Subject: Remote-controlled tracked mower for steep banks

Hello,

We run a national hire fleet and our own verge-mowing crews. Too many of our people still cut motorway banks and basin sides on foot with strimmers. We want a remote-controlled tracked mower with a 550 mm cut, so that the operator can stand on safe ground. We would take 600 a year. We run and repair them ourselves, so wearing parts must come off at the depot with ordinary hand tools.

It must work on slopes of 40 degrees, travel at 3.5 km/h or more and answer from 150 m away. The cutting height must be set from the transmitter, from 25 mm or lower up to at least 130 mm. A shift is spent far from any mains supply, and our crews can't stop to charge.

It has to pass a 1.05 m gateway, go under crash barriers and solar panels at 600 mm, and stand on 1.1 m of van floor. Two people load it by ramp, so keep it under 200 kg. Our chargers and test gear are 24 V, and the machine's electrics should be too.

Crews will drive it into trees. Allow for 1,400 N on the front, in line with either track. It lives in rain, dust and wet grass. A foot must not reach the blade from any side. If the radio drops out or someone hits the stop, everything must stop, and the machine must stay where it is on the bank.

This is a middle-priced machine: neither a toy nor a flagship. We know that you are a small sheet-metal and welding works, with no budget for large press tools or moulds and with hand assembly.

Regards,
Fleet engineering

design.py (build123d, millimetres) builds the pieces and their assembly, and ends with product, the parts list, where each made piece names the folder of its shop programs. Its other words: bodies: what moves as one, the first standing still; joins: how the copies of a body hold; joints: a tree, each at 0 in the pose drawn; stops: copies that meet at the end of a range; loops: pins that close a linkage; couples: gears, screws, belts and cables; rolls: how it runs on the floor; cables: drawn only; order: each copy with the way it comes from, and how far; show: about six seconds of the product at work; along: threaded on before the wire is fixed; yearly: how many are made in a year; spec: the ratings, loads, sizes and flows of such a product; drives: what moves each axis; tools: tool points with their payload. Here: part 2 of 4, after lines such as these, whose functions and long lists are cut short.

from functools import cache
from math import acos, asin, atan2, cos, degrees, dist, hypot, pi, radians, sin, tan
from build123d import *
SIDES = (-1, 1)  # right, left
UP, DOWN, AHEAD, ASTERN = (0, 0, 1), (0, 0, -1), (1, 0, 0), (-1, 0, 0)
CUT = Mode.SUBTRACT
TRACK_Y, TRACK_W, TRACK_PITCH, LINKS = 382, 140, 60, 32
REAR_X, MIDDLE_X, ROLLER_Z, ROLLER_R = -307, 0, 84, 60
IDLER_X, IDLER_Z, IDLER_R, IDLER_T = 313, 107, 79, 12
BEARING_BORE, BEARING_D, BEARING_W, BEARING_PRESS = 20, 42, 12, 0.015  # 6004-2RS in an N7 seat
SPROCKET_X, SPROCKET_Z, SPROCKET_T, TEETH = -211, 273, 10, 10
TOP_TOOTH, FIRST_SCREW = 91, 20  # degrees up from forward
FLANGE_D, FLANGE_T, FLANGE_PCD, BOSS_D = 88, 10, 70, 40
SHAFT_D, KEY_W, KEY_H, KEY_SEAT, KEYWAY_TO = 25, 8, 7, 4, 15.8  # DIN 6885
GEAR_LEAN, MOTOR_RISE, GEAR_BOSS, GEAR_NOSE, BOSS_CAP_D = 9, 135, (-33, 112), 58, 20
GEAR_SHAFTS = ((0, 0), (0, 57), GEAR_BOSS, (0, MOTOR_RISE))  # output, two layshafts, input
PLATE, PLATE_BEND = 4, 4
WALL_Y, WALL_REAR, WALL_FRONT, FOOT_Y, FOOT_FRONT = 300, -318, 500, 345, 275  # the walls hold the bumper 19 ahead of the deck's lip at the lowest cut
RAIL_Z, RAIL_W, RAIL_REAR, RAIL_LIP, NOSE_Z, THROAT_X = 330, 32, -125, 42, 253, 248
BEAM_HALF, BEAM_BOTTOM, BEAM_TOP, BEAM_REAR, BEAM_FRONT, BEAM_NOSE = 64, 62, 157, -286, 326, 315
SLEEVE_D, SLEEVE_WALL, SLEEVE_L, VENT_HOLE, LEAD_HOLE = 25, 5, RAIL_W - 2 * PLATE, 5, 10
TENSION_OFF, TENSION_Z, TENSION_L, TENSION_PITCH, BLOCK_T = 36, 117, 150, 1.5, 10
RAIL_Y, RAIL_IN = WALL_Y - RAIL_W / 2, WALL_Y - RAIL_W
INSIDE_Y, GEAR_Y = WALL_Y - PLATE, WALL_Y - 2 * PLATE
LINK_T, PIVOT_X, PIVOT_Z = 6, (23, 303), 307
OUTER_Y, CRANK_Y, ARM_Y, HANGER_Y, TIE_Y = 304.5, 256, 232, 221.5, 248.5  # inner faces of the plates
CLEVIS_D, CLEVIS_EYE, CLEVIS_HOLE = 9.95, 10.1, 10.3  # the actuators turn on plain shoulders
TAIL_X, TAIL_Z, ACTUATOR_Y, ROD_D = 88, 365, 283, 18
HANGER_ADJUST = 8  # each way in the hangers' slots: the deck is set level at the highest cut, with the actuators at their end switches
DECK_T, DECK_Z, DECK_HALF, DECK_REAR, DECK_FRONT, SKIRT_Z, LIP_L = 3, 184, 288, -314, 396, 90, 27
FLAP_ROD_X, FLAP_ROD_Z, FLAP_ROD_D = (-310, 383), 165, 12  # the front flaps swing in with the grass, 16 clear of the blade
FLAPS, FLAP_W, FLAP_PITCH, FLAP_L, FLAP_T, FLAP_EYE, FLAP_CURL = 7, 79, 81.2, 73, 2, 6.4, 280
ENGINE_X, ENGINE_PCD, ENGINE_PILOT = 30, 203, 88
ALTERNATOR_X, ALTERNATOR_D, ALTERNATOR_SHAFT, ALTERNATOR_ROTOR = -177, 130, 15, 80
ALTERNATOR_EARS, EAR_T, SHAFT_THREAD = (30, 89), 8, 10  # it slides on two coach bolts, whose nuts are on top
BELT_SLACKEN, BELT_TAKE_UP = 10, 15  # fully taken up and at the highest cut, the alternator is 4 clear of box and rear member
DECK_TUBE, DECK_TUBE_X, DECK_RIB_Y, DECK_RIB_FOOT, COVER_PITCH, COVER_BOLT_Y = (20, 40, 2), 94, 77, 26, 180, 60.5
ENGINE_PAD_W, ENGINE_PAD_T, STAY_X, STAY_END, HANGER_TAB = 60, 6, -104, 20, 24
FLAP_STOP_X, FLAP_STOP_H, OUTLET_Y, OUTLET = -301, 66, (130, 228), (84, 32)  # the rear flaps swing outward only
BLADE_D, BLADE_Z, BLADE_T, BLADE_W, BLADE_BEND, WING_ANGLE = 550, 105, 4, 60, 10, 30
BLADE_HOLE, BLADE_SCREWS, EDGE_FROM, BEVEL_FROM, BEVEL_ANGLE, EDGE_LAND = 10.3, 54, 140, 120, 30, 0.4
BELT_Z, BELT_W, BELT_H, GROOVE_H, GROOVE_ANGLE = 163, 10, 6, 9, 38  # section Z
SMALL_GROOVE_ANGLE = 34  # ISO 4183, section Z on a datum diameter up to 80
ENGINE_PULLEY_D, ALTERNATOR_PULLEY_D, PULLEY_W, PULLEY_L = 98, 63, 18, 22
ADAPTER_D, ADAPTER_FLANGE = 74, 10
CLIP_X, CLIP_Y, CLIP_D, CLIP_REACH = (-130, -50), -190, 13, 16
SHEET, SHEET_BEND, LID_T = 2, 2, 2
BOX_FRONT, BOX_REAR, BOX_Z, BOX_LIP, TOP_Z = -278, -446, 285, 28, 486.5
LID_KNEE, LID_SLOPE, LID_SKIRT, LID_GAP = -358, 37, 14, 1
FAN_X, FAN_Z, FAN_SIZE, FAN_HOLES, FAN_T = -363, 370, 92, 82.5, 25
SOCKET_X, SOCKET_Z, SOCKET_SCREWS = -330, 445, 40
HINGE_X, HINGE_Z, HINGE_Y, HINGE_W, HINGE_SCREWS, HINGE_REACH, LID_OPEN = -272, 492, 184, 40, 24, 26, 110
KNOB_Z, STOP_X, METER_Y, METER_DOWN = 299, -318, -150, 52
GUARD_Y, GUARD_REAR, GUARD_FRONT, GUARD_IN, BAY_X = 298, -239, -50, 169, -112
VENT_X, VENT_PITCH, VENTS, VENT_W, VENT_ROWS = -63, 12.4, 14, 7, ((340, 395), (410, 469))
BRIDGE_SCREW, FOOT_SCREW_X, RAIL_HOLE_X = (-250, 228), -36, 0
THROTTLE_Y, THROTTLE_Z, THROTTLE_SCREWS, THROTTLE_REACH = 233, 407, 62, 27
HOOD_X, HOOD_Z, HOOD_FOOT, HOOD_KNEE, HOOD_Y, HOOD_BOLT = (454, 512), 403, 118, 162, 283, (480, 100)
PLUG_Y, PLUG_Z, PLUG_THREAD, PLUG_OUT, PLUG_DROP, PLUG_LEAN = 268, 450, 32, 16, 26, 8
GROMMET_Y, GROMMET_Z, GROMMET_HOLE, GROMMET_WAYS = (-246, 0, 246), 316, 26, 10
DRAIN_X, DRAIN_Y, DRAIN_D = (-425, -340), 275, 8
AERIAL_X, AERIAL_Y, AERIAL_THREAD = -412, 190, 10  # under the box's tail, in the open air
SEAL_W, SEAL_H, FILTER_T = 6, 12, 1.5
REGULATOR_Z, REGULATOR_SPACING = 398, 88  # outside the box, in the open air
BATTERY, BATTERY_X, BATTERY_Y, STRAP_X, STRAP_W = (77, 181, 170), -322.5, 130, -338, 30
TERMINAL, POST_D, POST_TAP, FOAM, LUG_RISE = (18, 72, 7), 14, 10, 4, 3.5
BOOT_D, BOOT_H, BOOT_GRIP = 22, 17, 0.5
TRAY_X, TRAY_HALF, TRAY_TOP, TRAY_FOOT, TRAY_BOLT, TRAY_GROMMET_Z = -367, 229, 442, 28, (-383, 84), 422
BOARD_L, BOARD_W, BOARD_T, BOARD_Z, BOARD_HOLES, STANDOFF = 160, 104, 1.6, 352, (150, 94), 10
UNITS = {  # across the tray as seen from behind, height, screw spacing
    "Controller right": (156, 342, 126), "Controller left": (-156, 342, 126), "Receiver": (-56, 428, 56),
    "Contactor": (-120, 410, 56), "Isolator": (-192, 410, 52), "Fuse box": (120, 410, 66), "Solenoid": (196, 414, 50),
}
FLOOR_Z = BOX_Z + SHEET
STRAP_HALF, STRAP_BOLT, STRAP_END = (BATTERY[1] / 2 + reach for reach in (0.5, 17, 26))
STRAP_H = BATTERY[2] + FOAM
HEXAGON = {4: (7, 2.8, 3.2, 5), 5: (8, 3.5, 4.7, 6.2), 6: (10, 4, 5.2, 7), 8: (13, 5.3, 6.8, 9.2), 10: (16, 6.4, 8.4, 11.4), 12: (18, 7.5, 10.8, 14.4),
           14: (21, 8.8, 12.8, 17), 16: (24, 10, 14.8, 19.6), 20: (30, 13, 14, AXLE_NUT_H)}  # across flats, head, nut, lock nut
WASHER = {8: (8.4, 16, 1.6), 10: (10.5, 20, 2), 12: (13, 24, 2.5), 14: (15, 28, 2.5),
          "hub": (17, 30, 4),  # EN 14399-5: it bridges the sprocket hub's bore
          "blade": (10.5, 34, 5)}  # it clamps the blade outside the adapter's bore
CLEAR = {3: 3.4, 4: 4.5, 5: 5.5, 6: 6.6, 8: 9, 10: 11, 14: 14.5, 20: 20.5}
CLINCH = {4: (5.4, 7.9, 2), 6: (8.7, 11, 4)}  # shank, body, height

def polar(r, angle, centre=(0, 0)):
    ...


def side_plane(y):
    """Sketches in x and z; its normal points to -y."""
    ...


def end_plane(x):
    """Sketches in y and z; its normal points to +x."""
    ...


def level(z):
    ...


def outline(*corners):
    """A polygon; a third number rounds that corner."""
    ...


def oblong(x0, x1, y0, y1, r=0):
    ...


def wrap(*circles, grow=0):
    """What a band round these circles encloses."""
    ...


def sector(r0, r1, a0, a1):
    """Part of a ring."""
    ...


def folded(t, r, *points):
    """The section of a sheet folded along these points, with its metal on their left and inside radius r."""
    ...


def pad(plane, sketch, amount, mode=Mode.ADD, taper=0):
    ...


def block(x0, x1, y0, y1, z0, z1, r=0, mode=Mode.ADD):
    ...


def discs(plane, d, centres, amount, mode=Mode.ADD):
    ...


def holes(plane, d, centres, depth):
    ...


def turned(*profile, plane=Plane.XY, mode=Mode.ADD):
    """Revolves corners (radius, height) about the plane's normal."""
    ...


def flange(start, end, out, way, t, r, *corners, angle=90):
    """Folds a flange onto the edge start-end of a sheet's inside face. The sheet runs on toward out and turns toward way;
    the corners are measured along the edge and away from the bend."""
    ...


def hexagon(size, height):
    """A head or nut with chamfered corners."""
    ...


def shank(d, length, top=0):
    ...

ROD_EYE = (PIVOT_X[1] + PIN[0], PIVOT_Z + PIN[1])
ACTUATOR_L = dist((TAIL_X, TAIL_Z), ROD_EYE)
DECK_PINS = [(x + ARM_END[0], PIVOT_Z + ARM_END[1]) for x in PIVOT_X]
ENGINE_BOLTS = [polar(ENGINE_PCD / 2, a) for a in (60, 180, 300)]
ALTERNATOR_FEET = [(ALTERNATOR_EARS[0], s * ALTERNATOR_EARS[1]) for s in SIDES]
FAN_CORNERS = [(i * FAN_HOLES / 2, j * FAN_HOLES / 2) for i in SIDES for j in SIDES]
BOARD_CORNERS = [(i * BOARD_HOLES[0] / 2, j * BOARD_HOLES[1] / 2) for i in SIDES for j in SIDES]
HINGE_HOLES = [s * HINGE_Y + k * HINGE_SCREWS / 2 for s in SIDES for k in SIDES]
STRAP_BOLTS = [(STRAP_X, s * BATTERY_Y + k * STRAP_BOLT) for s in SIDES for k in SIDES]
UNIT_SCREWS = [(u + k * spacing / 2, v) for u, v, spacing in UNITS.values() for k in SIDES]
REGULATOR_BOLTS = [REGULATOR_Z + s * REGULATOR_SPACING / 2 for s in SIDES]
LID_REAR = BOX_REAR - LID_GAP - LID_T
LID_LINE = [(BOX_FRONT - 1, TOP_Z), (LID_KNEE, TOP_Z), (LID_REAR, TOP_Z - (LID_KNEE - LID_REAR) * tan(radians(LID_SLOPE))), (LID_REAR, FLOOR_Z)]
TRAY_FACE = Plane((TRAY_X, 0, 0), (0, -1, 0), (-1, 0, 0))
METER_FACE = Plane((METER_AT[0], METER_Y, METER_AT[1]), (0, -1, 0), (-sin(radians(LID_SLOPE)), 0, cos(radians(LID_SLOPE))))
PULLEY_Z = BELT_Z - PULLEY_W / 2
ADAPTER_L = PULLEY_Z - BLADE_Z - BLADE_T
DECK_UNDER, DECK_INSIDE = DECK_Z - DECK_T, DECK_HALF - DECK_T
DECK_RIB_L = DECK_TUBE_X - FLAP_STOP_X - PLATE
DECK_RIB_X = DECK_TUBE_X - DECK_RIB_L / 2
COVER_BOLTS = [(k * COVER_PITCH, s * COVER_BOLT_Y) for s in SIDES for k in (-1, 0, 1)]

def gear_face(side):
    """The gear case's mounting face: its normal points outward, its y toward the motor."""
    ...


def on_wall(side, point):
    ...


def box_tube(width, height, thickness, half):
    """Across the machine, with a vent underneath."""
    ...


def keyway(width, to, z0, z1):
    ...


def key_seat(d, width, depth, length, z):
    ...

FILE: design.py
def make_actuator_tube():
    with BuildPart() as part:
        with BuildSketch(end_plane(56)):
            RectangleRounded(32, 32, 5)
            with PolarLocations(16, 4):
                with GridLocations(0, 7.5, 1, 3):
                    Rectangle(3, 3, mode=CUT)
            Circle(ROD_D / 2 + 0.1, mode=CUT)
        extrude(amount=84)
        pad(end_plane(140), oblong(-16.5, 16.5, -16.5, 16.5, 5), 10)
        holes(end_plane(140), ROD_D + 0.2, [(0, 0)], 10)
        holes(end_plane(150), 4.5, [(i * 11.5, j * 11.5) for i in SIDES for j in SIDES], -2)  # the end cap's sunk screws
    return part.part


def make_actuator_rod():
    with BuildPart() as part:
        turned((0, 96), (ROD_D / 2, 96), (ROD_D / 2, ACTUATOR_L + 10, 2), (0, ACTUATOR_L + 10), plane=Plane.YZ)
        holes(side_plane(ROD_D), CLEVIS_EYE, [(ACTUATOR_L, 0)], 2 * ROD_D)
    return part.part


# ---------------------------------------------------------------- deck

def make_deck():
    """About the crankshaft, with its top at z = 0."""
    rear, front, flat, drop = DECK_REAR - ENGINE_X, DECK_FRONT - ENGINE_X, DECK_HALF - 2 * DECK_T, DECK_Z - SKIRT_Z - 2 * DECK_T
    length, alternator, travel = front - rear, ALTERNATOR_X - ENGINE_X, BELT_SLACKEN + BELT_TAKE_UP
    with BuildPart() as part:
        block(rear, front, -flat, flat, -DECK_T, 0)
        for s in SIDES:
            flange((rear, s * flat, -DECK_T), (front, s * flat, -DECK_T), (0, s, 0), (0, 0, -1), DECK_T, DECK_T, (0, 0), (length, 0), (length, drop, 10), (-10, drop, 10), (-10, 10, 4))
            x, lip = (rear, front)[s > 0], 2 * flat - 2 * DECK_T
            flange((x, -lip / 2, -DECK_T), (x, lip / 2, -DECK_T), (s, 0, 0), (0, 0, -1), DECK_T, DECK_T, (0, 0), (lip, 0), (lip, LIP_L, 3), (0, LIP_L, 3), angle=45)
        with BuildSketch():
            Circle(ENGINE_PILOT / 2 + 0.25)
            with Locations(*ENGINE_BOLTS):
                Circle(CLEAR[8] / 2)
            with Locations((alternator + BELT_SLACKEN - travel / 2, 0)):  # the alternator slides to tension the belt
                SlotOverall(24 + travel, 24)
                with Locations(*ALTERNATOR_FEET):
                    RectangleRounded(CLEAR[8] + travel, CLEAR[8], 1)
            with Locations(*((x - ENGINE_X, s * (HANGER_Y + LINK_T / 2)) for x, _ in DECK_PINS for s in SIDES)):  # for the hangers' tabs
                Rectangle(HANGER_TAB + 0.3, LINK_T + 0.3)
        extrude(amount=-DECK_T, mode=CUT)
        holes(Plane.XY, CLINCH[6][0], [(x - ENGINE_X, CLIP_Y + CLIP_REACH) for x in CLIP_X], -DECK_T)
        holes(side_plane(DECK_HALF), CLEAR[6], [(x - ENGINE_X, FLAP_ROD_Z - DECK_Z) for x in FLAP_ROD_X], 2 * DECK_HALF)
    return part.part


def make_hanger():
    rise = DECK_PINS[0][1] - DECK_Z
    with BuildPart() as part:
        pad(Plane.XY, wrap((0, HANGER_ADJUST, 18), (-32, 2 - rise, 2), (32, 2 - rise, 2)), LINK_T)
        block(-HANGER_TAB / 2, HANGER_TAB / 2, 0.5 - rise - DECK_T, -rise, 0, LINK_T)
        with BuildSketch():
            SlotCenterToCenter(2 * HANGER_ADJUST, CLEAR[14], rotation=90)
        extrude(amount=LINK_T, mode=CUT)
    return part.part


def make_deck_tube():
    return box_tube(*DECK_TUBE, DECK_INSIDE - DECK_T)


def make_deck_rib():
    """An angle beside the belt, drawn on the left about its middle; its foot carries the belt cover."""
    with BuildPart() as part:
        pad(end_plane(-DECK_RIB_L / 2), folded(DECK_T, DECK_T, (DECK_RIB_Y - DECK_RIB_FOOT, 0), (DECK_RIB_Y, 0), (DECK_RIB_Y, DECK_TUBE[1])), DECK_RIB_L)
        holes(Plane.XY, CLINCH[6][0], [p for p in COVER_BOLTS if p[1] > 0], DECK_T)
    return part.part


def make_deck_stay():
    """From a rib out to the skirt."""
    with BuildPart() as part:
        pad(Plane.XY, outline((DECK_RIB_Y, 0), (DECK_RIB_Y, -DECK_TUBE[1] + 2 * DECK_T), (DECK_INSIDE, -STAY_END), (DECK_INSIDE, -4), (DECK_INSIDE - 4, 0)), DECK_T)
    return part.part


def make_engine_pad():
    """Bridges the ribs under the engine's rear bolt."""
    half = DECK_RIB_Y - DECK_T
    with BuildPart() as part:
        block(-ENGINE_PAD_W / 2, ENGINE_PAD_W / 2, -half, half, 0, ENGINE_PAD_T, 2)
        holes(Plane.XY, CLEAR[8], [(0, 0)], ENGINE_PAD_T)
    return part.part


def make_flap_stop():
    """A fixed wall inside the rear flaps: it keeps a foot from the blade, and lets the clippings out below it and by four outlets."""
    half = [(DECK_INSIDE - 4, 0), (DECK_INSIDE, -4), (DECK_INSIDE, -FLAP_STOP_H)]
    with BuildPart() as part:
        with BuildSketch():
            add(outline(*half, *((-y, z) for y, z in half[::-1])))
            with Locations(*((s * y, -FLAP_STOP_H / 2 + 3) for y in OUTLET_Y for s in SIDES)):
                RectangleRounded(*OUTLET, 10, mode=CUT)
        extrude(amount=PLATE)
    return part.part


def make_belt_cover():
    """Shuts the belt's box from below, round the blade adapter."""
    with BuildPart() as part:
        block(0.5 - DECK_RIB_L / 2, DECK_RIB_L / 2 + 5, -DECK_RIB_Y, DECK_RIB_Y, 0, SHEET, 8)
        holes(Plane.XY, BOSS_D + 4, [(ENGINE_X - DECK_RIB_X, 0)], SHEET)
        holes(Plane.XY, CLEAR[6] + 1, COVER_BOLTS, SHEET)
    return part.part


def make_flap():
    with BuildPart() as part:
        with BuildSketch(side_plane(FLAP_W / 2)):
            add(sector(FLAP_EYE, FLAP_EYE + FLAP_T, 0, FLAP_CURL))
            add(oblong(FLAP_EYE, FLAP_EYE + FLAP_T, -FLAP_L, 0))
        extrude(amount=FLAP_W)
    return part.part


FLAP_ROD_HALF, ROD_TAP = DECK_HALF - DECK_T, 16


def make_flap_rod():
    with BuildPart() as part:
        Cylinder(FLAP_ROD_D / 2, 2 * FLAP_ROD_HALF)
        for s in SIDES:  # M6
            turned((0, FLAP_ROD_HALF), (3, FLAP_ROD_HALF), (3, FLAP_ROD_HALF - ROD_TAP), (2.5, FLAP_ROD_HALF - ROD_TAP), (2.5, FLAP_ROD_HALF - ROD_TAP - 3), (0, FLAP_ROD_HALF - ROD_TAP - 4.5), plane=Plane((0, 0, 0), z_dir=(0, 0, s)), mode=CUT)
    return part.part


BLADE_TIP = ((BLADE_D / 2) ** 2 - (BLADE_W / 2) ** 2) ** 0.5


def make_blade(ground=True):
    """It turns clockwise from above: the edge leads, the wing trails."""
    half, root, wing, fold = BLADE_W / 2, BLADE_W / 2 - 8, 72, 4
    end = [(EDGE_FROM - 14, -root), (EDGE_FROM, -half), (BLADE_TIP, -half), (BLADE_TIP, fold), (BLADE_TIP - wing, fold), (BLADE_TIP - wing - 12, fold - 3, 20), (EDGE_FROM, half, 20)]
    with BuildPart() as part:
        pad(Plane.XY, outline(*end, *((-c[0], -c[1], *c[2:]) for c in end)), BLADE_T)
        for s in SIDES:
            flange((s * BLADE_TIP, s * fold, BLADE_T), (s * (BLADE_TIP - wing), s * fold, BLADE_T), (0, s, 0), (0, 0, 1), BLADE_T, BLADE_BEND,
                   (0, 0), (wing, 0), (wing - 14, 22, 16), (1, 22, 2), angle=WING_ANGLE)
            if ground:
                run = BLADE_T / tan(radians(BEVEL_ANGLE))
                pad(end_plane(s * BEVEL_FROM), outline((-s * half, EDGE_LAND), (s * (run - half), EDGE_LAND + BLADE_T), (-s * half, EDGE_LAND + BLADE_T)), s * BLADE_D / 2, CUT)
        holes(Plane.XY, BLADE_HOLE, [(0, 0)], BLADE_T)
        holes(Plane.XY, CLEAR[8], [(s * BLADE_SCREWS / 2, 0) for s in SIDES], BLADE_T)
    return part.part


def make_blade_adapter():
    bore, boss, rim = SHAFT_D / 2, BOSS_D / 2, ADAPTER_D / 2
    with BuildPart() as part:
        turned((bore + 0.5, 0), (rim - 0.5, 0), (rim, 0.5), (rim, ADAPTER_FLANGE - 1), (rim - 1, ADAPTER_FLANGE), (boss, ADAPTER_FLANGE), (boss, ADAPTER_L - 1), (boss - 1, ADAPTER_L),
               (bore + 0.5, ADAPTER_L), (bore, ADAPTER_L - 0.5), (bore, 0.5))
        keyway(KEY_W, KEYWAY_TO, 0, ADAPTER_L)
        holes(Plane.XY, 8, [(0, s * BLADE_SCREWS / 2) for s in SIDES], ADAPTER_FLANGE)  # M8
    return part.part


SMALL_KEY = (5, 5, 3, 9.8)  # width, height, seat, keyway; DIN 6885


def pulley(d, angle, bore, key, key_to):
    r, middle, floor = d / 2, PULLEY_W / 2, BELT_W / 2 - GROOVE_H * tan(radians(angle / 2))
    with BuildPart() as part:
        turned((bore / 2 + 0.5, 0), (r - 0.5, 0), (r, 0.5), (r, middle - BELT_W / 2), (r - GROOVE_H, middle - floor), (r - GROOVE_H, middle + floor), (r, middle + BELT_W / 2),
               (r, PULLEY_W - 0.5), (r - 0.5, PULLEY_W), (BOSS_D / 2, PULLEY_W), (BOSS_D / 2, PULLEY_L - 1), (BOSS_D / 2 - 1, PULLEY_L), (bore / 2 + 0.5, PULLEY_L), (bore / 2, PULLEY_L - 0.5), (bore / 2, 0.5))
        keyway(key, key_to, 0, PULLEY_L)
    return part.part


def make_engine_pulley():
    return pulley(ENGINE_PULLEY_D, GROOVE_ANGLE, SHAFT_D, KEY_W, KEYWAY_TO)


def make_alternator_pulley():
    return pulley(ALTERNATOR_PULLEY_D, SMALL_GROOVE_ANGLE, ALTERNATOR_SHAFT, SMALL_KEY[0], SMALL_KEY[3])


def make_belt():
    wheels = ((0, 0, ENGINE_PULLEY_D / 2), (ALTERNATOR_X - ENGINE_X, 0, ALTERNATOR_PULLEY_D / 2))
    inner = BELT_W / 2 - BELT_H * tan(radians(GROOVE_ANGLE / 2))  # one section all round, though its flanks close up on the small pulley
    with BuildPart() as part:
        pad(level(-BELT_W / 2), wrap(*wheels), BELT_W)
        loft([level(z) * wrap(*wheels, grow=g) for z, g in ((-BELT_W / 2 - inner, 0), (-BELT_W / 2, 0), (-inner, -BELT_H), (inner, -BELT_H), (BELT_W / 2, 0), (BELT_W / 2 + inner, 0))], ruled=True, mode=CUT)
    return part.part


def make_alternator():
    r = ALTERNATOR_D / 2
    with BuildPart() as part:
        turned((0, 0), (r, 0), (r, 56), (r - 0.8, 56), (r - 0.8, 57), (r, 57), (r, 72, 8), (26, 76), (24, 84, 2), (0, 84))
        discs(Plane.XY, 11, [polar(r + 2, a) for a in range(45, 360, 90)], 66)
        holes(level(28), ALTERNATOR_D + 0.2, [(0, 0)], 16)
        for x, y in ALTERNATOR_FEET:
            pad(Plane.XY, wrap((x / 3, y / 3, 30), (x, y, 11)), EAR_T)
        holes(Plane.XY, CLEAR[8], ALTERNATOR_FEET, EAR_T)
        holes(Plane.XY, 12, ALTERNATOR_FEET, 2.5)  # for the coach bolts' necks
        holes(Plane.XY, 20.1, [(0, 0)], 70)
        holes(level(20), ALTERNATOR_ROTOR + 2, [(0, 0)], 32)
    return part.part


def make_alternator_stator():
    with BuildPart() as part:
        discs(level(28), ALTERNATOR_D, [(0, 0)], 16)
        holes(level(28), ALTERNATOR_ROTOR + 1, [(0, 0)], 16)
    return part.part


PULLEY_FOOT = PULLEY_Z - DECK_Z
PULLEY_SEAT = PULLEY_FOOT + PULLEY_L
CRANK_END, CRANK_KEY_L, CRANK_KEY_AT = BLADE_Z + BLADE_T + 3 - DECK_Z, 50, -42


def make_alternator_shaft():
    r, end = ALTERNATOR_SHAFT / 2 - 0.01, PULLEY_FOOT - SHAFT_THREAD
    with BuildPart() as part:
        turned((0, 70), (10, 70), (10, PULLEY_SEAT), (r, PULLEY_SEAT), (r, PULLEY_FOOT + 1), (6, PULLEY_FOOT + 1), (6, end + 1), (5, end), (0, end))
        discs(level(22), ALTERNATOR_ROTOR, [(0, 0)], 28)
        discs(level(20.1), 28, [(0, 0)], 31.8)  # shoulders for its bearings
        key_seat(ALTERNATOR_SHAFT, SMALL_KEY[0], SMALL_KEY[2], 16, PULLEY_FOOT + PULLEY_L / 2)
    return part.part


# The engine stands on z = 0, about its crankshaft.
CASE_TOP, SHROUD_TOP, RECOIL_TOP, BARREL = 165, 226, 267, (28, 118)
RECOIL_POSTS, RECOIL_R, RECOIL_FOOT, STUD_L = range(54, 360, 60), 96, 4, 12
RECOIL_STUDS = [polar(RECOIL_R, a) for a in RECOIL_POSTS[1::2]]


def make_crankshaft():
    r = SHAFT_D / 2 - 0.01
    with BuildPart() as part:
        turned((0, 140), (16, 140), (16, PULLEY_SEAT), (r, PULLEY_SEAT), (r, CRANK_END + 1), (r - 1, CRANK_END), (0, CRANK_END))
        key_seat(SHAFT_D, KEY_W, KEY_SEAT, CRANK_KEY_L, CRANK_KEY_AT)
        holes(level(CRANK_END), 10, [(0, 0)], 34)
    return part.part


def make_crankcase():
    y, z = BARREL
    with BuildPart() as part:
        turned((0, -DECK_T), (ENGINE_PILOT / 2, -DECK_T), (ENGINE_PILOT / 2, 0), (86, 0), (92, 56), (97, 56), (97, 68), (90, 68), (84, CASE_TOP), (0, CASE_TOP))
        for x, across in ENGINE_BOLTS:
            pad(Plane.XY, wrap((0, 0, 40), (x, across, 14)), 26)
        pad(end_plane(50), oblong(y - 36, y + 36, z - 36, z + 36, 30), 130)  # barrel
        extrude([end_plane(x) * oblong(y - 50, y + 50, z - 46, z + 44, 14) for x in range(88, 176, 10)], 3, dir=AHEAD)
        pad(end_plane(178), oblong(y - 48, y + 46, z - 44, CASE_TOP, 10), 46)  # head
        extrude([level(height) * oblong(184, 218, y - 60, y - 40, 4) for height in range(z - 34, z + 40, 10)], 3, dir=UP)
        discs(side_plane(y + 46), 30, [(194, z)], -22)  # inlet
        block(172, 216, 92, 138, z - 20, CASE_TOP, 8)  # carburettor and its bowl
        turned((0, 58), (6, 58), (6, 64), (21, 66, 5), (22, z - 20), (0, z - 20), plane=Plane((194, 115, 0)))
        block(-20, 66, 70, 128, 146, 150, 8)  # governor plate
        block(-6, 4, 122, 128, 120, 160)
        discs(level(60), 30, [(-37, -105)], 30)  # oil filler
        discs(level(60), 30, [(-37, -80)], 30)
        holes(level(-DECK_T), 32.1, [(0, 0)], 140 + DECK_T)
        holes(Plane.XY, 8, ENGINE_BOLTS, 22)
    return part.part


def make_valve_cover():
    y, z = BARREL
    with BuildPart() as part:
        pad(end_plane(224), oblong(y - 42, y + 42, z - 38, z + 44, 12), 5)
        loft([end_plane(229) * oblong(y - 37, y + 37, z - 33, z + 39, 18), end_plane(250) * oblong(y - 31, y + 31, z - 27, z + 33, 14)])
        discs(end_plane(229), 9, [(y + i * 36, z + 3 + j * 35) for i in SIDES for j in SIDES], 5)
    return part.part


def make_shroud():
    rows = ((10, -106, 104, 224), (100, -103, 98, 222), (170, -90, 86, 213), (228, -76, 76, 202), (236, -68, 68, 196))  # x, across, top
    with BuildPart() as part:
        turned((0, CASE_TOP), (111, CASE_TOP), (111, 208), (108, SHROUD_TOP, 9), (0, SHROUD_TOP))
        loft([end_plane(x) * outline((y0, CASE_TOP), (y1, CASE_TOP), (y1 - 3, top, 14), (y0 + 3, top, 14)) for x, y0, y1, top in rows], ruled=True)
        loft([end_plane(x) * outline((-w, 190), (w, 190), (w - 6, top, 3), (6 - w, top, 3)) for x, w, top in ((96, 58, 225), (170, 42, 217), (218, 30, 207))], ruled=True)  # raised panel
        loft([end_plane(x) * outline((-w, 190), (w, 190), (w - 4, top, 2), (4 - w, top, 2)) for x, w, top in ((104, 40, 226), (170, 25, 219.5), (202, 17, 212.5))], ruled=True)
        pad(level(CASE_TOP), wrap((3, 0, 113), (222, -62, 16), (222, 62, 16)), 6)  # rim
        extrude([level(208) * oblong(x, x + 5, y - 12, y + 12, 2) for x in (84, 96, 108) for y in (-102, 98)], 20, dir=UP, mode=CUT)  # gills
        turned((0, CASE_TOP + 3), (100, CASE_TOP + 3), (100, SHROUD_TOP - 4), (66, SHROUD_TOP - 4), (66, SHROUD_TOP), (0, SHROUD_TOP), mode=CUT)
        turned((0, CASE_TOP + 3), (62, CASE_TOP + 3), (62, SHROUD_TOP - 14), (24, SHROUD_TOP - 10), (22, SHROUD_TOP), (0, SHROUD_TOP))  # flywheel fan
        discs(level(SHROUD_TOP), 6, RECOIL_STUDS, STUD_L)
    return part.part


def make_recoil_cover():
    foot, top, posts = SHROUD_TOP, RECOIL_TOP, RECOIL_POSTS
    with BuildPart() as part:
        turned((0, top), (72, top, 5), (90, foot + 3), (94, foot + 3), (94, foot), (88, foot), (70, top - 3), (0, top - 3))
        windows = [level(foot + 6 + 7.6 * row) * sector(64, 96, a, a + 10) for row in range(4) for post in posts for a in range(post + 7, post + 50, 12)]
        extrude(windows, 5.6, dir=UP, mode=CUT)
        with BuildSketch(level(top)):
            with PolarLocations(49, 30):
                SlotOverall(30, 4.4)
        extrude(amount=-3, mode=CUT)
        discs(level(top), 56, [(0, 0)], 1.5)
        discs(level(foot), 15, [polar(RECOIL_R, a) for a in posts], RECOIL_FOOT)
        holes(level(foot), CLEAR[6], RECOIL_STUDS, RECOIL_FOOT)
        grip = Plane((*polar(76, 222), top - 22), (*polar(1, 312), 0), (*polar(0.7, 222), 0.7))
        discs(grip, 18, [(0, 0)], 34)  # starter grip
        pad(grip.offset(34), oblong(-30, 30, -9, 9, 8), 14)
    return part.part


def make_recoil_nut():
    with BuildPart() as part:
        hexagon(6, 6)
        turned((0, 0), (6.5, 0), (6.5, 1), (3, 2), (0, 2))
        holes(Plane.XY, 6, [(0, 0)], 6)
    return part.part


def make_plug_cap():
    """The spark plug's elbow, beside the valve cover."""
    y, z = BARREL
    with BuildPart() as part:
        turned((0, 218), (7, 218), (7, 236), (8, 238), (8, 256, 4), (0, 256), plane=Plane((0, y - 55, z + 27), z_dir=AHEAD))
        discs(side_plane(y - 55), 11, [(247, z + 27)], 26)
    return part.part


def make_air_cleaner():
    with BuildPart() as part:
        pad(level(CASE_TOP), outline((72, 104, 18), (226, 82, 18), (226, 166, 30), (72, 170, 30)), 52)
        fillet(part.faces().sort_by(Axis.Z)[-1].edges(), 10)
        with BuildSketch(level(CASE_TOP + 52)):
            with Locations((141, 132)):
                Circle(13)
                with PolarLocations(13, 6):
                    Circle(4)
        extrude(amount=14)
    return part.part


def make_muffler():
    y, z = BARREL
    with BuildPart() as part:
        block(96, 253, -164, -76, 76, 156)
        fillet(part.edges(), 18)
        block(118, 232, -167, -160, 92, 142, 3)
        discs(side_plane(y - 60), 28, [(201, z)], 50)  # exhaust port
        holes(end_plane(253), 32, [(-108, z)], -12)
        discs(end_plane(241), 22, [(-108, z)], 16)
        holes(end_plane(257), 19, [(-108, z)], -30)
    return part.part


def make_fuel_tank():
    with BuildPart() as part:
        block(-136, -56, -132, 132, 128, 220)
        fillet(part.edges(), 18)
        holes(level(CASE_TOP), 224, [(0, 0)], 70)
        turned((0, 68), (90, 68), (84, CASE_TOP), (0, CASE_TOP), mode=CUT)
        discs(level(215), 38, [(-106, 93)], 15)
        with BuildSketch(level(230)):
            with Locations((-106, 93)):
                Circle(27)
                with PolarLocations(26, 12):
                    Circle(3)
        extrude(amount=18)
    return part.part


def make_dipstick():
    with BuildPart() as part:
        loft([level(90) * Pos(-37, -105) * oblong(-12, 12, -12, 12, 11), level(160) * Pos(-37, -140) * oblong(-12, 12, -12, 12, 11)])
        discs(level(160), 26, [(-37, -140)], 24)
        with BuildSketch(level(184)):
            with Locations((-37, -140)):
                Circle(15)
                with PolarLocations(15, 12):
                    Circle(1.8)
        extrude(amount=12)
    return part.part


def make_starter():
    with BuildPart() as part:
        turned((0, 74), (26, 74, 5), (26, 140), (28, 140), (28, CASE_TOP), (0, CASE_TOP), plane=Plane((34, -114, 0)))
    return part.part


# ---------------------------------------------------------------- covers

def make_box():
    """Floor, rear lip and front wall, with two tabs that carry the bridge cover."""
    half, top, tab = INSIDE_Y - SHEET, TOP_Z - 2 * SHEET - SHEET_BEND, 40
    with BuildPart() as part:
        pad(side_plane(half), folded(SHEET, SHEET_BEND, (BOX_REAR, BOX_Z + BOX_LIP), (BOX_REAR, BOX_Z), (BOX_FRONT, BOX_Z), (BOX_FRONT, top)), 2 * half)
        for s in SIDES:
            y = s * BRIDGE_SCREW[1]
            flange((BOX_FRONT, y - tab / 2, top), (BOX_FRONT, y + tab / 2, top), (0, 0, 1), (1, 0, 0), SHEET, SHEET_BEND, (0, 0), (tab, 0), (tab, tab, 5), (0, tab, 5))
        holes(level(TOP_Z), CLINCH[6][0], [(BRIDGE_SCREW[0], s * BRIDGE_SCREW[1]) for s in SIDES], -2 * SHEET)
        holes(end_plane(BOX_REAR), CLINCH[6][0], [(0, KNOB_Z)], SHEET)
        holes(level(BOX_Z), CLINCH[6][0], STRAP_BOLTS, SHEET)
        holes(level(BOX_Z), CLEAR[6], [(TRAY_BOLT[0], s * TRAY_BOLT[1]) for s in SIDES], SHEET)
        holes(end_plane(BOX_FRONT), CLINCH[4][0], [(y, HINGE_Z - HINGE_REACH) for y in HINGE_HOLES], -SHEET)
        holes(end_plane(BOX_FRONT), PLUG_THREAD + 0.3, [(s * PLUG_Y, PLUG_Z) for s in SIDES], -SHEET)
        holes(end_plane(BOX_FRONT), CLINCH[6][0], [(0, z) for z in REGULATOR_BOLTS], -SHEET)
        holes(level(BOX_Z), DRAIN_D, [(x, s * DRAIN_Y) for x in DRAIN_X for s in SIDES], SHEET)
        holes(level(BOX_Z), AERIAL_THREAD + 0.5, [(AERIAL_X, s * AERIAL_Y) for s in SIDES], SHEET)
        holes(end_plane(BOX_FRONT), GROMMET_HOLE, [(y, GROMMET_Z) for y in GROMMET_Y], -SHEET)
    return part.part

def box_end(socket):
    under = LID_T + LID_GAP
    knee = LID_KNEE + under * tan(radians(LID_SLOPE / 2))
    with BuildPart() as part:
        with BuildSketch(mode=Mode.PRIVATE) as grille:
            for r0, r1 in ((9, 19), (25, 29.5), (35.5, 40)):
                add(sector(r0, r1, 90, 270))
                add(sector(r0, r1, -90, 90))
            with PolarLocations(25, 3, 90):
                Rectangle(50, 8, mode=CUT)
            fillet(grille.vertices().filter_by(lambda v: abs(v.X) > 0.1), 1.5)
        with BuildSketch():
            add(outline((BOX_REAR, BOX_Z, 4), (BOX_FRONT, BOX_Z, 4), (BOX_FRONT, TOP_Z - under), (knee, TOP_Z - under, 3), (BOX_REAR, TOP_Z - under - (knee - BOX_REAR) * tan(radians(LID_SLOPE)), 3)))
            with Locations((FAN_X, FAN_Z)):
                add(grille.sketch, mode=CUT)
                with Locations(*FAN_CORNERS):
                    Circle(CLEAR[4] / 2, mode=CUT)
            if socket:
                with Locations((SOCKET_X, SOCKET_Z)):
                    RectangleRounded(27.5, 20.5, 2, mode=CUT)
                    with GridLocations(SOCKET_SCREWS, 0, 2, 1):
                        Circle(CLEAR[4] / 2, mode=CUT)
        extrude(amount=SHEET)
    return part.part


def make_box_end_right():
    return box_end(False)


def make_box_end_left():
    return box_end(True)


def make_lid():
    half, bend = INSIDE_Y + LID_GAP - LID_T, 2 * LID_T
    turns = [0, LID_SLOPE, 90 - LID_SLOPE, 0]
    with BuildPart() as part:
        pad(side_plane(half), folded(LID_T, LID_T, *LID_LINE), 2 * half)
        for k, (a, b) in enumerate(zip(LID_LINE, LID_LINE[1:])):  # mitred skirts
            along = Vector(b[0] - a[0], 0, b[1] - a[1]).normalized()
            inward = Vector(-along.Z, 0, along.X)
            m0, m1 = tan(radians(turns[k] / 2)), tan(radians(turns[k + 1] / 2))
            s0, s1, depth = bend * m0 + 0.4 * bool(m0), dist(a, b) - bend * m1 - 0.4 * bool(m1), LID_SKIRT - bend
            for s in SIDES:
                corner = Vector(a[0], s * half, a[1]) + inward * LID_T
                flange(corner + along * s0, corner + along * s1, (0, s, 0), inward, LID_T, LID_T, (0, 0), (s1 - s0, 0), (s1 - s0 - depth * m1, depth), (depth * m0, depth))
        holes(level(TOP_Z), 22.5, [(STOP_X, 0)], -LID_T)
        holes(level(TOP_Z), CLINCH[4][0], [(HINGE_X - HINGE_REACH, y) for y in HINGE_HOLES], -LID_T)
        holes(end_plane(LID_REAR), 8, [(0, KNOB_Z)], LID_T)
        pad(METER_FACE, oblong(-26, 26, -14, 14, 1), -LID_T, CUT)
    return part.part


def vents(side):
    """Two rows of slots in a guard, and the opening over the gear case's boss."""
    x0, z0 = on_wall(side, GEAR_BOSS)
    faces = [Pos(x0, z0) * Face(Wire.make_circle(19)) if side > 0 else oblong(GUARD_REAR - 10, x0 + 19, RAIL_Z - 10, z0 + 14, 6)]
    for x in (VENT_X - k * VENT_PITCH for k in range(VENTS)):
        for low, high in VENT_ROWS:
            beside = low < z0 and abs(x - x0) < 24
            if side > 0 or not beside:
                faces.append(oblong(x - VENT_W / 2, x + VENT_W / 2, low, z0 - 24 if beside else high, VENT_W / 2))
    return faces


def make_bridge_cover():
    """The top between the motors, with a slotted guard, a front face and a foot on each side."""
    bend = SHEET + SHEET_BEND
    half, front, rear, under = GUARD_Y - bend, GUARD_FRONT - bend, BOX_FRONT + 1.5, TOP_Z - SHEET
    drop, length, width = TOP_Z - bend - RAIL_Z, front - 1 - GUARD_REAR, half - 1 - GUARD_IN
    left = [(BAY_X, GUARD_IN - 20, 16), (front - 14, GUARD_IN - 20, 8), (front - 6, GUARD_IN, 4), (front, GUARD_IN), (front, half), (rear, half, 14)]
    with BuildPart() as part:
        pad(level(under), outline(*left, *((c[0], -c[1], *c[2:]) for c in left[::-1])), SHEET)
        for s in SIDES:
            flange((GUARD_REAR, s * half, under), (front - 1, s * half, under), (0, s, 0), (0, 0, -1), SHEET, SHEET_BEND,
                   (0, 0), (length, 0), (length, 2), (length + 5, 2), (length + 5, drop - 1), (0, drop - 1))
            flange((front, s * GUARD_IN, under), (front, s * (half - 1), under), (1, 0, 0), (0, 0, -1), SHEET, SHEET_BEND,
                   (0, 0), (width, 0), (width, 2), (width + 2.5, 2), (width + 2.5, drop - bend), (0, drop - bend, 16))
            flange((GUARD_FRONT, s * (RAIL_Y - 10), RAIL_Z + bend), (GUARD_FRONT, s * (RAIL_Y + 10), RAIL_Z + bend), (0, 0, -1), (1, 0, 0), SHEET, SHEET_BEND, (0, 0), (20, 0), (20, 22, 4), (0, 22, 4))
        extrude([level(under) * oblong(rear - 5, HINGE_X + 6, s * HINGE_Y - HINGE_W / 2 - 1, s * HINGE_Y + HINGE_W / 2 + 1, 2) for s in SIDES], SHEET, dir=UP, mode=CUT)
        holes(level(TOP_Z), CLEAR[6], [(BRIDGE_SCREW[0], s * BRIDGE_SCREW[1]) for s in SIDES], -SHEET)
        holes(level(RAIL_Z), CLEAR[6], [(FOOT_SCREW_X, s * RAIL_Y) for s in SIDES], SHEET)
        holes(end_plane(GUARD_FRONT), CLEAR[5], [(THROTTLE_Y + k * THROTTLE_SCREWS / 2, THROTTLE_Z) for k in SIDES], -SHEET)
        extrude([side_plane(s * (GUARD_Y - SHEET / 2) + SHEET / 2) * vent for s in SIDES for vent in vents(s)], SHEET, dir=(0, -1, 0), mode=CUT)
    return part.part


def make_lamp_hood():
    bend, (rear, face) = SHEET + SHEET_BEND, HOOD_X
    top, root = HOOD_Z - SHEET, HOOD_KNEE + 4
    drop, width, run = HOOD_Z - bend - RAIL_Z + 6, HOOD_Y - root, (HOOD_KNEE - HOOD_FOOT) / (top - RAIL_Z)
    with BuildPart() as part:
        pad(end_plane(rear), folded(SHEET, SHEET_BEND, (-HOOD_Y, top), (-HOOD_KNEE, top), (-HOOD_FOOT, RAIL_Z), (HOOD_FOOT, RAIL_Z), (HOOD_KNEE, top), (HOOD_Y, top)), face - bend - rear)
        for s in SIDES:
            flange((face - bend, s * root, top), (face - bend, s * HOOD_Y, top), (1, 0, 0), (0, 0, -1), SHEET, SHEET_BEND,
                   (0, 0), (width, 0), (width, 18, 10), (width - 28, drop, 4), (-9 - run * (drop - 3), drop, 2), (-9, 3), (0, 3))
            with BuildSketch(end_plane(face)):
                for row in range(5):
                    z = HOOD_Z - 24 - 10.5 * row
                    y0, y1 = HOOD_KNEE + 14 - run * (HOOD_Z - z), HOOD_Y - 22 - 5.2 * row
                    with Locations((s * (y0 + y1) / 2, z)):
                        SlotOverall(y1 - y0, 6.5)
            extrude(amount=-SHEET, mode=CUT)
        holes(level(RAIL_Z), CLEAR[8], [(HOOD_BOLT[0], s * HOOD_BOLT[1]) for s in SIDES], SHEET)
    return part.part


def make_tray():
    with BuildPart() as part:
        pad(side_plane(TRAY_HALF), folded(SHEET, SHEET_BEND, (TRAY_X - TRAY_FOOT, FLOOR_Z), (TRAY_X + SHEET, FLOOR_Z), (TRAY_X + SHEET, TRAY_TOP)), 2 * TRAY_HALF)
        holes(TRAY_FACE, CLINCH[4][0], UNIT_SCREWS, -SHEET)
        holes(TRAY_FACE, GROMMET_HOLE, [(0, TRAY_GROMMET_Z)], -SHEET)
        holes(TRAY_FACE, 4.2, [(u, BOARD_Z + v) for u, v in BOARD_CORNERS], -SHEET)
        holes(level(FLOOR_Z), CLINCH[6][0], [(TRAY_BOLT[0], s * TRAY_BOLT[1]) for s in SIDES], SHEET)
    return part.part


def make_battery_strap():
    half, high = STRAP_HALF, STRAP_H
    with BuildPart() as part:
        pad(end_plane(-STRAP_W / 2), folded(SHEET, SHEET_BEND, (-STRAP_END, 0), (-half, 0), (-half, high), (half, high), (half, 0), (STRAP_END, 0)), STRAP_W)
        holes(Plane.XY, CLEAR[6], [(0, s * STRAP_BOLT) for s in SIDES], SHEET)
    return part.part


def make_control_board():
    with BuildPart() as part:
        with BuildSketch():
            Rectangle(BOARD_L, BOARD_W)
            with Locations(*BOARD_CORNERS):
                Circle(1.6, mode=CUT)
        extrude(amount=BOARD_T)
    return part.part


# ---------------------------------------------------------------- bought electrics and fittings

def make_battery():
    deep, long, high = BATTERY
    posts = [(TERMINAL[0], s * TERMINAL[1]) for s in SIDES]
    with BuildPart() as part:
        block(-deep / 2, deep / 2, -long / 2, long / 2, 0, high, 4)
        fillet(part.faces().sort_by(Axis.Z)[-1].edges(), 2.5)
        discs(level(high), POST_D, posts, TERMINAL[2])
        holes(level(high + TERMINAL[2]), 6, posts, -POST_TAP)
    return part.part


def make_battery_pad():
    """Foam 4 thick, as it is squeezed."""
    with BuildPart() as part:
        block(-STRAP_W / 2, STRAP_W / 2, -50, 50, 0, FOAM)
    return part.part


def make_terminal_boot():
    """Grips a battery's post and covers its lug; the lead leaves along y."""
    lead = TERMINAL[2] + LUG_RISE
    with BuildPart() as part:
        turned((0, 0), (BOOT_D / 2, 0), (BOOT_D / 2, BOOT_H, 3), (0, BOOT_H))
        discs(side_plane(0), 12, [(0, lead)], -16)
        holes(Plane.XY, POST_D - BOOT_GRIP, [(0, 0)], BOOT_H - 2)
        holes(side_plane(0), 8, [(0, lead)], -16)
    return part.part


def make_battery_fuse():
    """A covered fuse block, bolted straight onto the plus post."""
    with BuildPart() as part:
        block(-14, 14, -77, 13, 0, BOOT_H, 4)
        fillet(part.faces().sort_by(Axis.Z)[-1].edges(), 2)
        holes(Plane.XY, POST_D + 0.5, [(0, 0)], TERMINAL[2])
        holes(Plane.XY, CLEAR[6], [(0, 0)], BOOT_H)
        holes(level(TERMINAL[2] + LUG_RISE), 17, [(0, 0)], BOOT_H)
    return part.part


def make_lid_seal():
    """Closed-cell strip along the top of the front wall, as the lid squeezes it from 16 high."""
    with BuildPart() as part:
        block(-SEAL_W, 0, SHEET - INSIDE_Y, INSIDE_Y - SHEET, -SEAL_H, 0)
    return part.part


def make_fan_filter():
    """Frame and ribs; the 0.4 mm mesh between them is left out"""
    with BuildPart() as part:
        with BuildSketch():
            RectangleRounded(FAN_SIZE, FAN_SIZE, 5)
            Circle(FAN_SIZE / 2 - 3, mode=CUT)
            for angle in (30, 90, 150):
                Rectangle(FAN_SIZE - 4, 1, rotation=angle)
        extrude(amount=FILTER_T)
        holes(Plane.XY, CLEAR[4], FAN_CORNERS, FILTER_T)
    return part.part


def make_aerial():
    """A button aerial outside the box, with the floor as its ground plane."""
    with BuildPart() as part:
        turned((0, 0), (10, 0), (9, 9, 3), (0, 9))
        shank(AERIAL_THREAD, 10)
    return part.part


def unit(name, length, width, height, r=3):
    """A case that stands on a base plate with two screw holes."""
    spacing = UNITS[name][2]
    block(-spacing / 2 - 5, spacing / 2 + 5, -8, 8, 0, 2, 3)
    block(-length / 2, length / 2, -width / 2, width / 2, 0, height, r)
    holes(Plane.XY, CLEAR[4], [(s * spacing / 2, 0) for s in SIDES], 2)


def make_controller():
    with BuildPart() as part:
        unit("Controller left", 114, 70, 36)
        with BuildSketch(level(36)):
            with Locations((0, -8)):
                with GridLocations(0, 8, 1, 7):
                    Rectangle(106, 2.5)
            with Locations((0, 27)):  # two supply studs, with the strip fuse under the plus one; sockets for the signal and Hall leads
                with GridLocations(80, 0, 2, 1):
                    Circle(4)
                with GridLocations(24, 0, 2, 1):
                    Rectangle(14, 8)
        extrude(amount=6)
    return part.part


def make_receiver():
    with BuildPart() as part:
        unit("Receiver", 44, 24, 14)
    return part.part


def make_contactor():
    with BuildPart() as part:
        unit("Contactor", 44, 44, 30, 12)
        discs(level(30), 8, [(s * 11, 0) for s in SIDES], 8)
    return part.part


def make_isolator():
    with BuildPart() as part:
        unit("Isolator", 40, 44, 26)
        block(-12, 12, 8, 16, 26, 34, 2)
        discs(level(26), 8, [(s * 11, -10) for s in SIDES], 8)
    return part.part


def make_regulator():
    with BuildPart() as part:
        pad(end_plane(0), oblong(-10, 10, -REGULATOR_SPACING / 2 - 8, REGULATOR_SPACING / 2 + 8, 6), 4)
        pad(end_plane(0), oblong(-43, 43, -36, 36, 4), 12)
        pad(end_plane(12), oblong(-43, 43, -36, -22, 4), 18)  # its two plugs
        with BuildSketch(end_plane(12)):
            with Locations((0, 7)):
                with GridLocations(9, 0, 9, 1):
                    Rectangle(3, 58)
        extrude(amount=12)
        holes(end_plane(0), CLEAR[6], [(0, s * REGULATOR_SPACING / 2) for s in SIDES], 4)
    return part.part


def make_fuse_box():
    with BuildPart() as part:
        unit("Fuse box", 54, 50, 21)
        block(-12, 8, -21, 4, 21, 27, 2)  # the fuses' cover
    return part.part


def make_solenoid():
    axis = Plane((0, 0, 20), z_dir=(0, 1, 0))
    with BuildPart() as part:
        unit("Solenoid", 30, 18, 8)
        turned((0, 24), (17, 24, 3), (17, -6), (0, -6), plane=axis)
        pad(side_plane(-6), oblong(-19, 19, 1, 39, 5), 2)
        pad(side_plane(-8), oblong(-17, 17, 5, 35, 5), 12)
        discs(side_plane(-20), 6, [(s * 9, 20) for s in SIDES], 10)
    return part.part


def make_fan():
    """It blows along z: in at the right end of the box, out at the left."""
    half = FAN_SIZE / 2
    with BuildPart() as part:
        block(-half, half, -half, half, 0, FAN_T, 5)
        holes(Plane.XY, FAN_SIZE - 4, [(0, 0)], FAN_T)
        discs(level(1), 36, [(0, 0)], FAN_T - 1)
        with BuildSketch(level(FAN_T - 3)):
            with PolarLocations(30, 4, 45):
                Rectangle(32, 4)
        extrude(amount=3)
        with Locations((0, 0, 11)):
            with PolarLocations(28, 7):
                Box(26, 22, 1.5, rotation=(35, 0, 0))
        holes(Plane.XY, 4.3, FAN_CORNERS, FAN_T)
    return part.part


def make_socket():
    with BuildPart() as part:
        pad(Plane.XY, wrap((-SOCKET_SCREWS / 2, 0, 5), (0, -4, 9), (SOCKET_SCREWS / 2, 0, 5), (0, 4, 9)), 3)
        block(-13.5, 13.5, -10, 10, -18, 0, 2)
        block(-14, 14, -12, 12, 3, 8, 2)  # cap
        discs(end_plane(-12), 5, [(13, 5)], 24)
        holes(Plane.XY, CLEAR[4], [(s * SOCKET_SCREWS / 2, 0) for s in SIDES], 3)
    return part.part


def make_meter():
    with BuildPart() as part:
        block(-29, 29, -17, 17, 0, 2.5, 2)
        block(-16, 16, -6, 10, 2, 2.5, mode=CUT)
        discs(level(2.5), 5, [(s * 6, -11) for s in SIDES], 0.6)  # keys
        block(-25.8, 25.8, -13.8, 13.8, -12, 0, 1)
        for s in SIDES:  # catches
            pad(side_plane(5), outline((s * 25, -LID_T), (s * 26.5, -LID_T), (s * 25.8, -7), (s * 25, -7)), 10)
    return part.part


def make_stop_collar():
    with BuildPart() as part:
        turned((6, -16), (11, -16), (11, 0), (29, 0), (29, 1.5), (15, 1.5), (15, 9, 1), (6, 9))
    return part.part


def make_stop_button():
    with BuildPart() as part:
        turned((0, -12), (5.9, -12), (5.9, 13), (12, 13), (12, 17), (19, 18), (19, 24, 3), (0, 25))
    return part.part


def make_stop_contacts():
    with BuildPart() as part:
        discs(Plane.XY, 30, [(0, 0)], -14)
        block(-15, 15, -15, 15, -38, -14, 2)
        holes(Plane.XY, 22, [(0, 0)], -16)
    return part.part


def make_hinge_base():
    half, wall = HINGE_W / 2, BOX_FRONT - HINGE_X
    with BuildPart() as part:
        pad(end_plane(wall), oblong(-half, half, -HINGE_REACH - 9, -7.5), 4)
        for y in (half, 9.8 - half):
            pad(side_plane(y), outline((wall, -8), (wall + 4, -8), (3, -3), (-4, 0)), 9.8)
            discs(side_plane(y), 10, [(0, 0)], 9.8)
            pad(side_plane(y), Rot(0, 0, -LID_OPEN) * oblong(-7.5, 0, -1.5, 1.5), 9.8)  # stop
        discs(side_plane(half), 4, [(0, 0)], HINGE_W)
        for s in SIDES:
            countersink(Plane((wall + 4, s * HINGE_SCREWS / 2, -HINGE_REACH), z_dir=(1, 0, 0)))
    return part.part


def make_hinge_leaf():
    half, foot = HINGE_W / 2, TOP_Z - HINGE_Z
    with BuildPart() as part:
        block(-HINGE_REACH - 9, -6, -half, half, foot, foot + 4, 2)
        block(-8, 0, -10, 10, foot + 1, foot + 4)
        discs(side_plane(10), 10, [(0, 0)], 20)
        holes(side_plane(10), 4.05, [(0, 0)], 20)
        for s in SIDES:
            countersink(Plane((-HINGE_REACH, s * HINGE_SCREWS / 2, foot + 4)))
    return part.part


def countersink(plane):
    turned((0, 0), (4.5, 0), (2.25, -2.25), (2.25, -4), (0, -4), plane=plane, mode=CUT)


def make_knob():
    with BuildPart() as part:
        with BuildSketch(level(10)) as star:
            Circle(18)
            with PolarLocations(21, 7):
                Circle(6, mode=CUT)
            fillet(star.vertices(), 2)
        extrude(amount=12)
        discs(Plane.XY, 16, [(0, 0)], 10)
        shank(6, 10)
    return part.part


def make_throttle():
    """About the lever's pivot, which lies along y."""
    with BuildPart() as part:
        pad(end_plane(-THROTTLE_REACH), oblong(-THROTTLE_SCREWS / 2 - 7, THROTTLE_SCREWS / 2 + 7, -8, 8, 6), 2)
        block(-THROTTLE_REACH, 0, -14, -3, -9, 9)
        discs(side_plane(-3), 42, [(0, 0)], 11)
        discs(side_plane(9), 8, [(0, 0)], 12)
        discs(side_plane(12), 36, [(0, 0)], 4)
        discs(side_plane(14), 10, [(0, 0)], 2)
        discs(level(-32), 9, [(0, -8.5)], 14)
        holes(end_plane(-THROTTLE_REACH), CLEAR[5], [(s * THROTTLE_SCREWS / 2, 0) for s in SIDES], 2)
    return part.part


def make_throttle_lever():
    with BuildPart() as part:
        pad(side_plane(8), wrap((0, 0, 15), (8, 52, 5)), 11)
        pad(side_plane(11), outline((2, 46, 2), (12, 46, 2), (25, 60, 3), (24, 70, 3), (9, 69, 5)), 17)
        holes(side_plane(8), 8.1, [(0, 0)], 11)
    return part.part


def make_lamp():
    with BuildPart() as part:
        pad(end_plane(-14), oblong(-42, 42, 8, 62, 8), 20)
        pad(end_plane(-28), oblong(-36, 36, 13, 57, 8), 14)
        extrude([side_plane(y + 1) * outline((-14, 10), (-14, 60), (-40, 57, 6), (-40, 13, 6)) for y in range(-32, 33, 8)], 2, dir=(0, -1, 0))
        block(-11, 11, -16, 16, 0, 8, 3)
        shank(8, 16)
    return part.part


def make_lamp_lens():
    with BuildPart() as part:
        pad(end_plane(6), oblong(-38, 38, 12, 58, 6), 1.5)
        with BuildSketch(end_plane(7.5)):
            with Locations((0, 35)):
                with GridLocations(12, 14, 6, 3):
                    Circle(5)
        extrude(amount=1.5, taper=30)
    return part.part


PLUG_LEAD = Plane((0, 0, PLUG_OUT), z_dir=(cos(radians(PLUG_LEAN)), 0, sin(radians(PLUG_LEAN))))


def make_motor_socket():
    with BuildPart() as part:
        turned((0, -10), (PLUG_THREAD / 2, -10), (PLUG_THREAD / 2, 0), (20, 0), (20, 3), (0, 3))
    return part.part


def make_motor_plug():
    with BuildPart() as part:
        turned((0, 3), (17, 3), (17, PLUG_OUT + 11, 8), (0, PLUG_OUT + 11))
        with BuildSketch(level(3)):  # coupling nut
            RegularPolygon(18, 6, major_radius=False)
        extrude(amount=7)
        turned((0, 0), (9.5, 0), (9.5, PLUG_DROP, 2), (0, PLUG_DROP), plane=PLUG_LEAD)
    return part.part


def make_bulkhead_nut():
    with BuildPart() as part:
        with BuildSketch():
            RegularPolygon(19, 6, major_radius=False)
            Circle(PLUG_THREAD / 2, mode=CUT)
        extrude(amount=6)
    return part.part


def grommet(hole, thickness, bore, ways=((0, 0),), lip=2):
    r = hole / 2
    with BuildPart() as part:
        turned((0, 2), (r + 2, 2), (r + 2, 0), (r, 0), (r, -thickness), (r + lip, -thickness), (r + lip - 1, -thickness - 2), (0, -thickness - 2))
        holes(level(2), bore, ways, -thickness - 4)
    return part.part


def make_box_grommet():
    with BuildPart() as part:
        add(grommet(GROMMET_HOLE, SHEET, 6.2, [(i * GROMMET_WAYS / 2, j * GROMMET_WAYS / 2) for i in SIDES for j in SIDES]))
        holes(level(2), 4.2, [(0, 0)], -SHEET - 4)
    return part.part


def make_tray_grommet():
    return grommet(GROMMET_HOLE, SHEET, 22)


def make_rail_grommet():
    return grommet(LEAD_HOLE, PLATE, 5.5, lip=1)


def make_cable_clip():
    r = CLIP_D / 2 + 1
    with BuildPart() as part:
        discs(end_plane(-6), 2 * r, [(0, r)], 12)
        block(-6, 6, 0, CLIP_REACH + 7, 0, SHEET)
        holes(end_plane(-6), CLIP_D, [(0, r)], 12)
        holes(Plane.XY, CLEAR[6], [(0, CLIP_REACH)], SHEET)
    return part.part


# ---------------------------------------------------------------- standard parts

@cache
def make_bolt(d, length):
    with BuildPart() as part:
        hexagon(d, HEXAGON[d][1])
        shank(d, length)
    return part.part


@cache
def make_nut(d, locking=True):
    flats, _, plain, tall = HEXAGON[d]
    with BuildPart() as part:
        hexagon(d, plain)
        if locking:
            turned((0, plain), (0.47 * flats, plain), (0.4 * flats, tall), (0, tall))
        holes(Plane.XY, d, [(0, 0)], tall)
    return part.part


@cache
def make_washer(d):
    bore, outside, thick = WASHER[d]
    with BuildPart() as part:
        turned((bore / 2, 0), (outside / 2, 0), (outside / 2, thick), (bore / 2, thick))
    return part.part


def recess(z, size):
    with BuildSketch() as cross:
        Rectangle(size, size / 5)
        Rectangle(size / 5, size)
    pad(level(z), cross.sketch, -size / 2.5, CUT)


def hex_socket(z, flats, depth):
    with BuildSketch() as socket:
        RegularPolygon(flats / 2, 6, major_radius=False)
    pad(level(z), socket.sketch, -depth, CUT)


@cache
def make_pan_screw(d, length):
    head, high = {3: (5.6, 2.4), 4: (8, 3.1)}[d]
    with BuildPart() as part:
        turned((0, 0), (head / 2, 0), (head / 2, 0.45 * high), (0.3 * head, high), (0, high))
        shank(d, length)
        recess(high, d)
    return part.part


@cache
def make_cap_screw(d, length):
    head, high, key = {6: (10, 6, 5), 8: (13, 8, 6), 14: (21, 8, 10)}[d]
    with BuildPart() as part:
        turned((0, 0), (head / 2, 0), (head / 2, 0.9 * high), (head / 2 - 0.1 * high, high), (0, high))
        shank(d, length)
        hex_socket(high, key, 0.55 * high)
    return part.part


def make_coach_bolt():
    with BuildPart() as part:
        turned((0, 0), (10, 0), (10, 1), (5, 4.4, 6), (0, 4.4))
        block(-4, 4, -4, 4, -5, 0, 0.5)
        shank(8, 25)
    return part.part


@cache
def make_thin_nut(d):
    with BuildPart() as part:
        hexagon(d, d / 2)
        holes(Plane.XY, d, [(0, 0)], d / 2)
    return part.part


def make_hinge_screw():
    with BuildPart() as part:
        turned((0, 0), (4.48, 0), (2, -2.48), (2, -7.6), (1.6, -8), (0, -8))
        hex_socket(0, 2.5, 1.8)
    return part.part


@cache
def make_clinch_nut(d):
    neck, body, high = CLINCH[d]
    with BuildPart() as part:
        turned((d / 2, -0.9), (neck / 2, -0.9), (neck / 2, 0), (body / 2, 0), (body / 2, high), (d / 2, high))
    return part.part


def make_standoff():
    with BuildPart() as part:
        turned((1.5, 0), (2.1, 0), (2.1, STANDOFF), (1.5, STANDOFF))
    return part.part


def make_inner_ring():
    with BuildPart() as part:
        turned((BEARING_BORE / 2, 0), (13.5, 0), (13.5, BEARING_W), (BEARING_BORE / 2, BEARING_W))
    return part.part


def make_outer_ring():
    with BuildPart() as part:
        turned((17.5, 0), (BEARING_D / 2, 0), (BEARING_D / 2, BEARING_W), (17.5, BEARING_W), (17.5, BEARING_W - 0.3), (13.55, BEARING_W - 0.3), (13.55, 0.3), (17.5, 0.3))
    return part.part


# ---------------------------------------------------------------- placing

def at(x, y, z, way=UP):
    """A part's z axis along way."""
    return Plane((x, y, z), (0, 0, 1) if way[2] == 0 else (1, 0, 0), way).location


def outward(side, x, y, z):
    return at(x, side * y, z, (0, side, 0))


def inward(side, x, y, z):
    return at(x, side * y, z, (0, -side, 0))


def upright(side, x, y, z, thickness):
    """A plate drawn in x and z, with its inner face y from the middle."""
    return Pos(x, side * (y + thickness / 2) + thickness / 2, z) * Plane.XZ.location


def on_foot(side, x):
    return Plane((x - side * PLATE / 2, side * WALL_Y, BEAM_TOP + PLATE), (0, side, 0), (side, 0, 0)).location


def on_screw(side, x):
    """A plate across a tension screw, from x forward."""
    return Plane((x + (1 - side) * BLOCK_T / 2, side * (TRACK_Y + TENSION_OFF), TENSION_Z), (0, side, 0), (side, 0, 0)).location


def on_shaft(side, z):
    """Along a drive shaft from the gear case's face, x toward its key."""
    return Plane((SPROCKET_X, side * (GEAR_Y + z), SPROCKET_Z), (cos(radians(FIRST_SCREW)), 0, sin(radians(FIRST_SCREW))), (0, side, 0)).location


def in_gearbox(side, shaft, z=0):
    return gear_face(side).location * Pos(*GEAR_SHAFTS[shaft], z)


def on_actuator(side):
    return Pos(TAIL_X, side * ACTUATOR_Y, TAIL_Z) * Rot(0, -degrees(asin((ROD_EYE[1] - TAIL_Z) / ACTUATOR_L)), 0)


def on_plug(side):
    """On the box's front wall, x toward the plug's lead, which leaves downward and a little outward."""
    return Plane((BOX_FRONT, side * PLUG_Y, PLUG_Z), (0, side * sin(radians(20)), -cos(radians(20))), AHEAD).location


def on_tray(name):
    return TRAY_FACE.location * Pos(*UNITS[name][:2])


def on_post(y, turn=0):
    return Pos(BATTERY_X + TERMINAL[0], y, FLOOR_Z + BATTERY[2]) * Rot(0, 0, turn)


AXLES = [(s, x, z) for s in SIDES for x, z in ((REAR_X, ROLLER_Z), (MIDDLE_X, ROLLER_Z), (IDLER_X, IDLER_Z))]
ROLLERS = [axle for axle in AXLES if axle[1] != IDLER_X]
PIVOTS = [(s, x) for s in SIDES for x in PIVOT_X]
HANGERS = [(s, x, z) for s in SIDES for x, z in DECK_PINS]
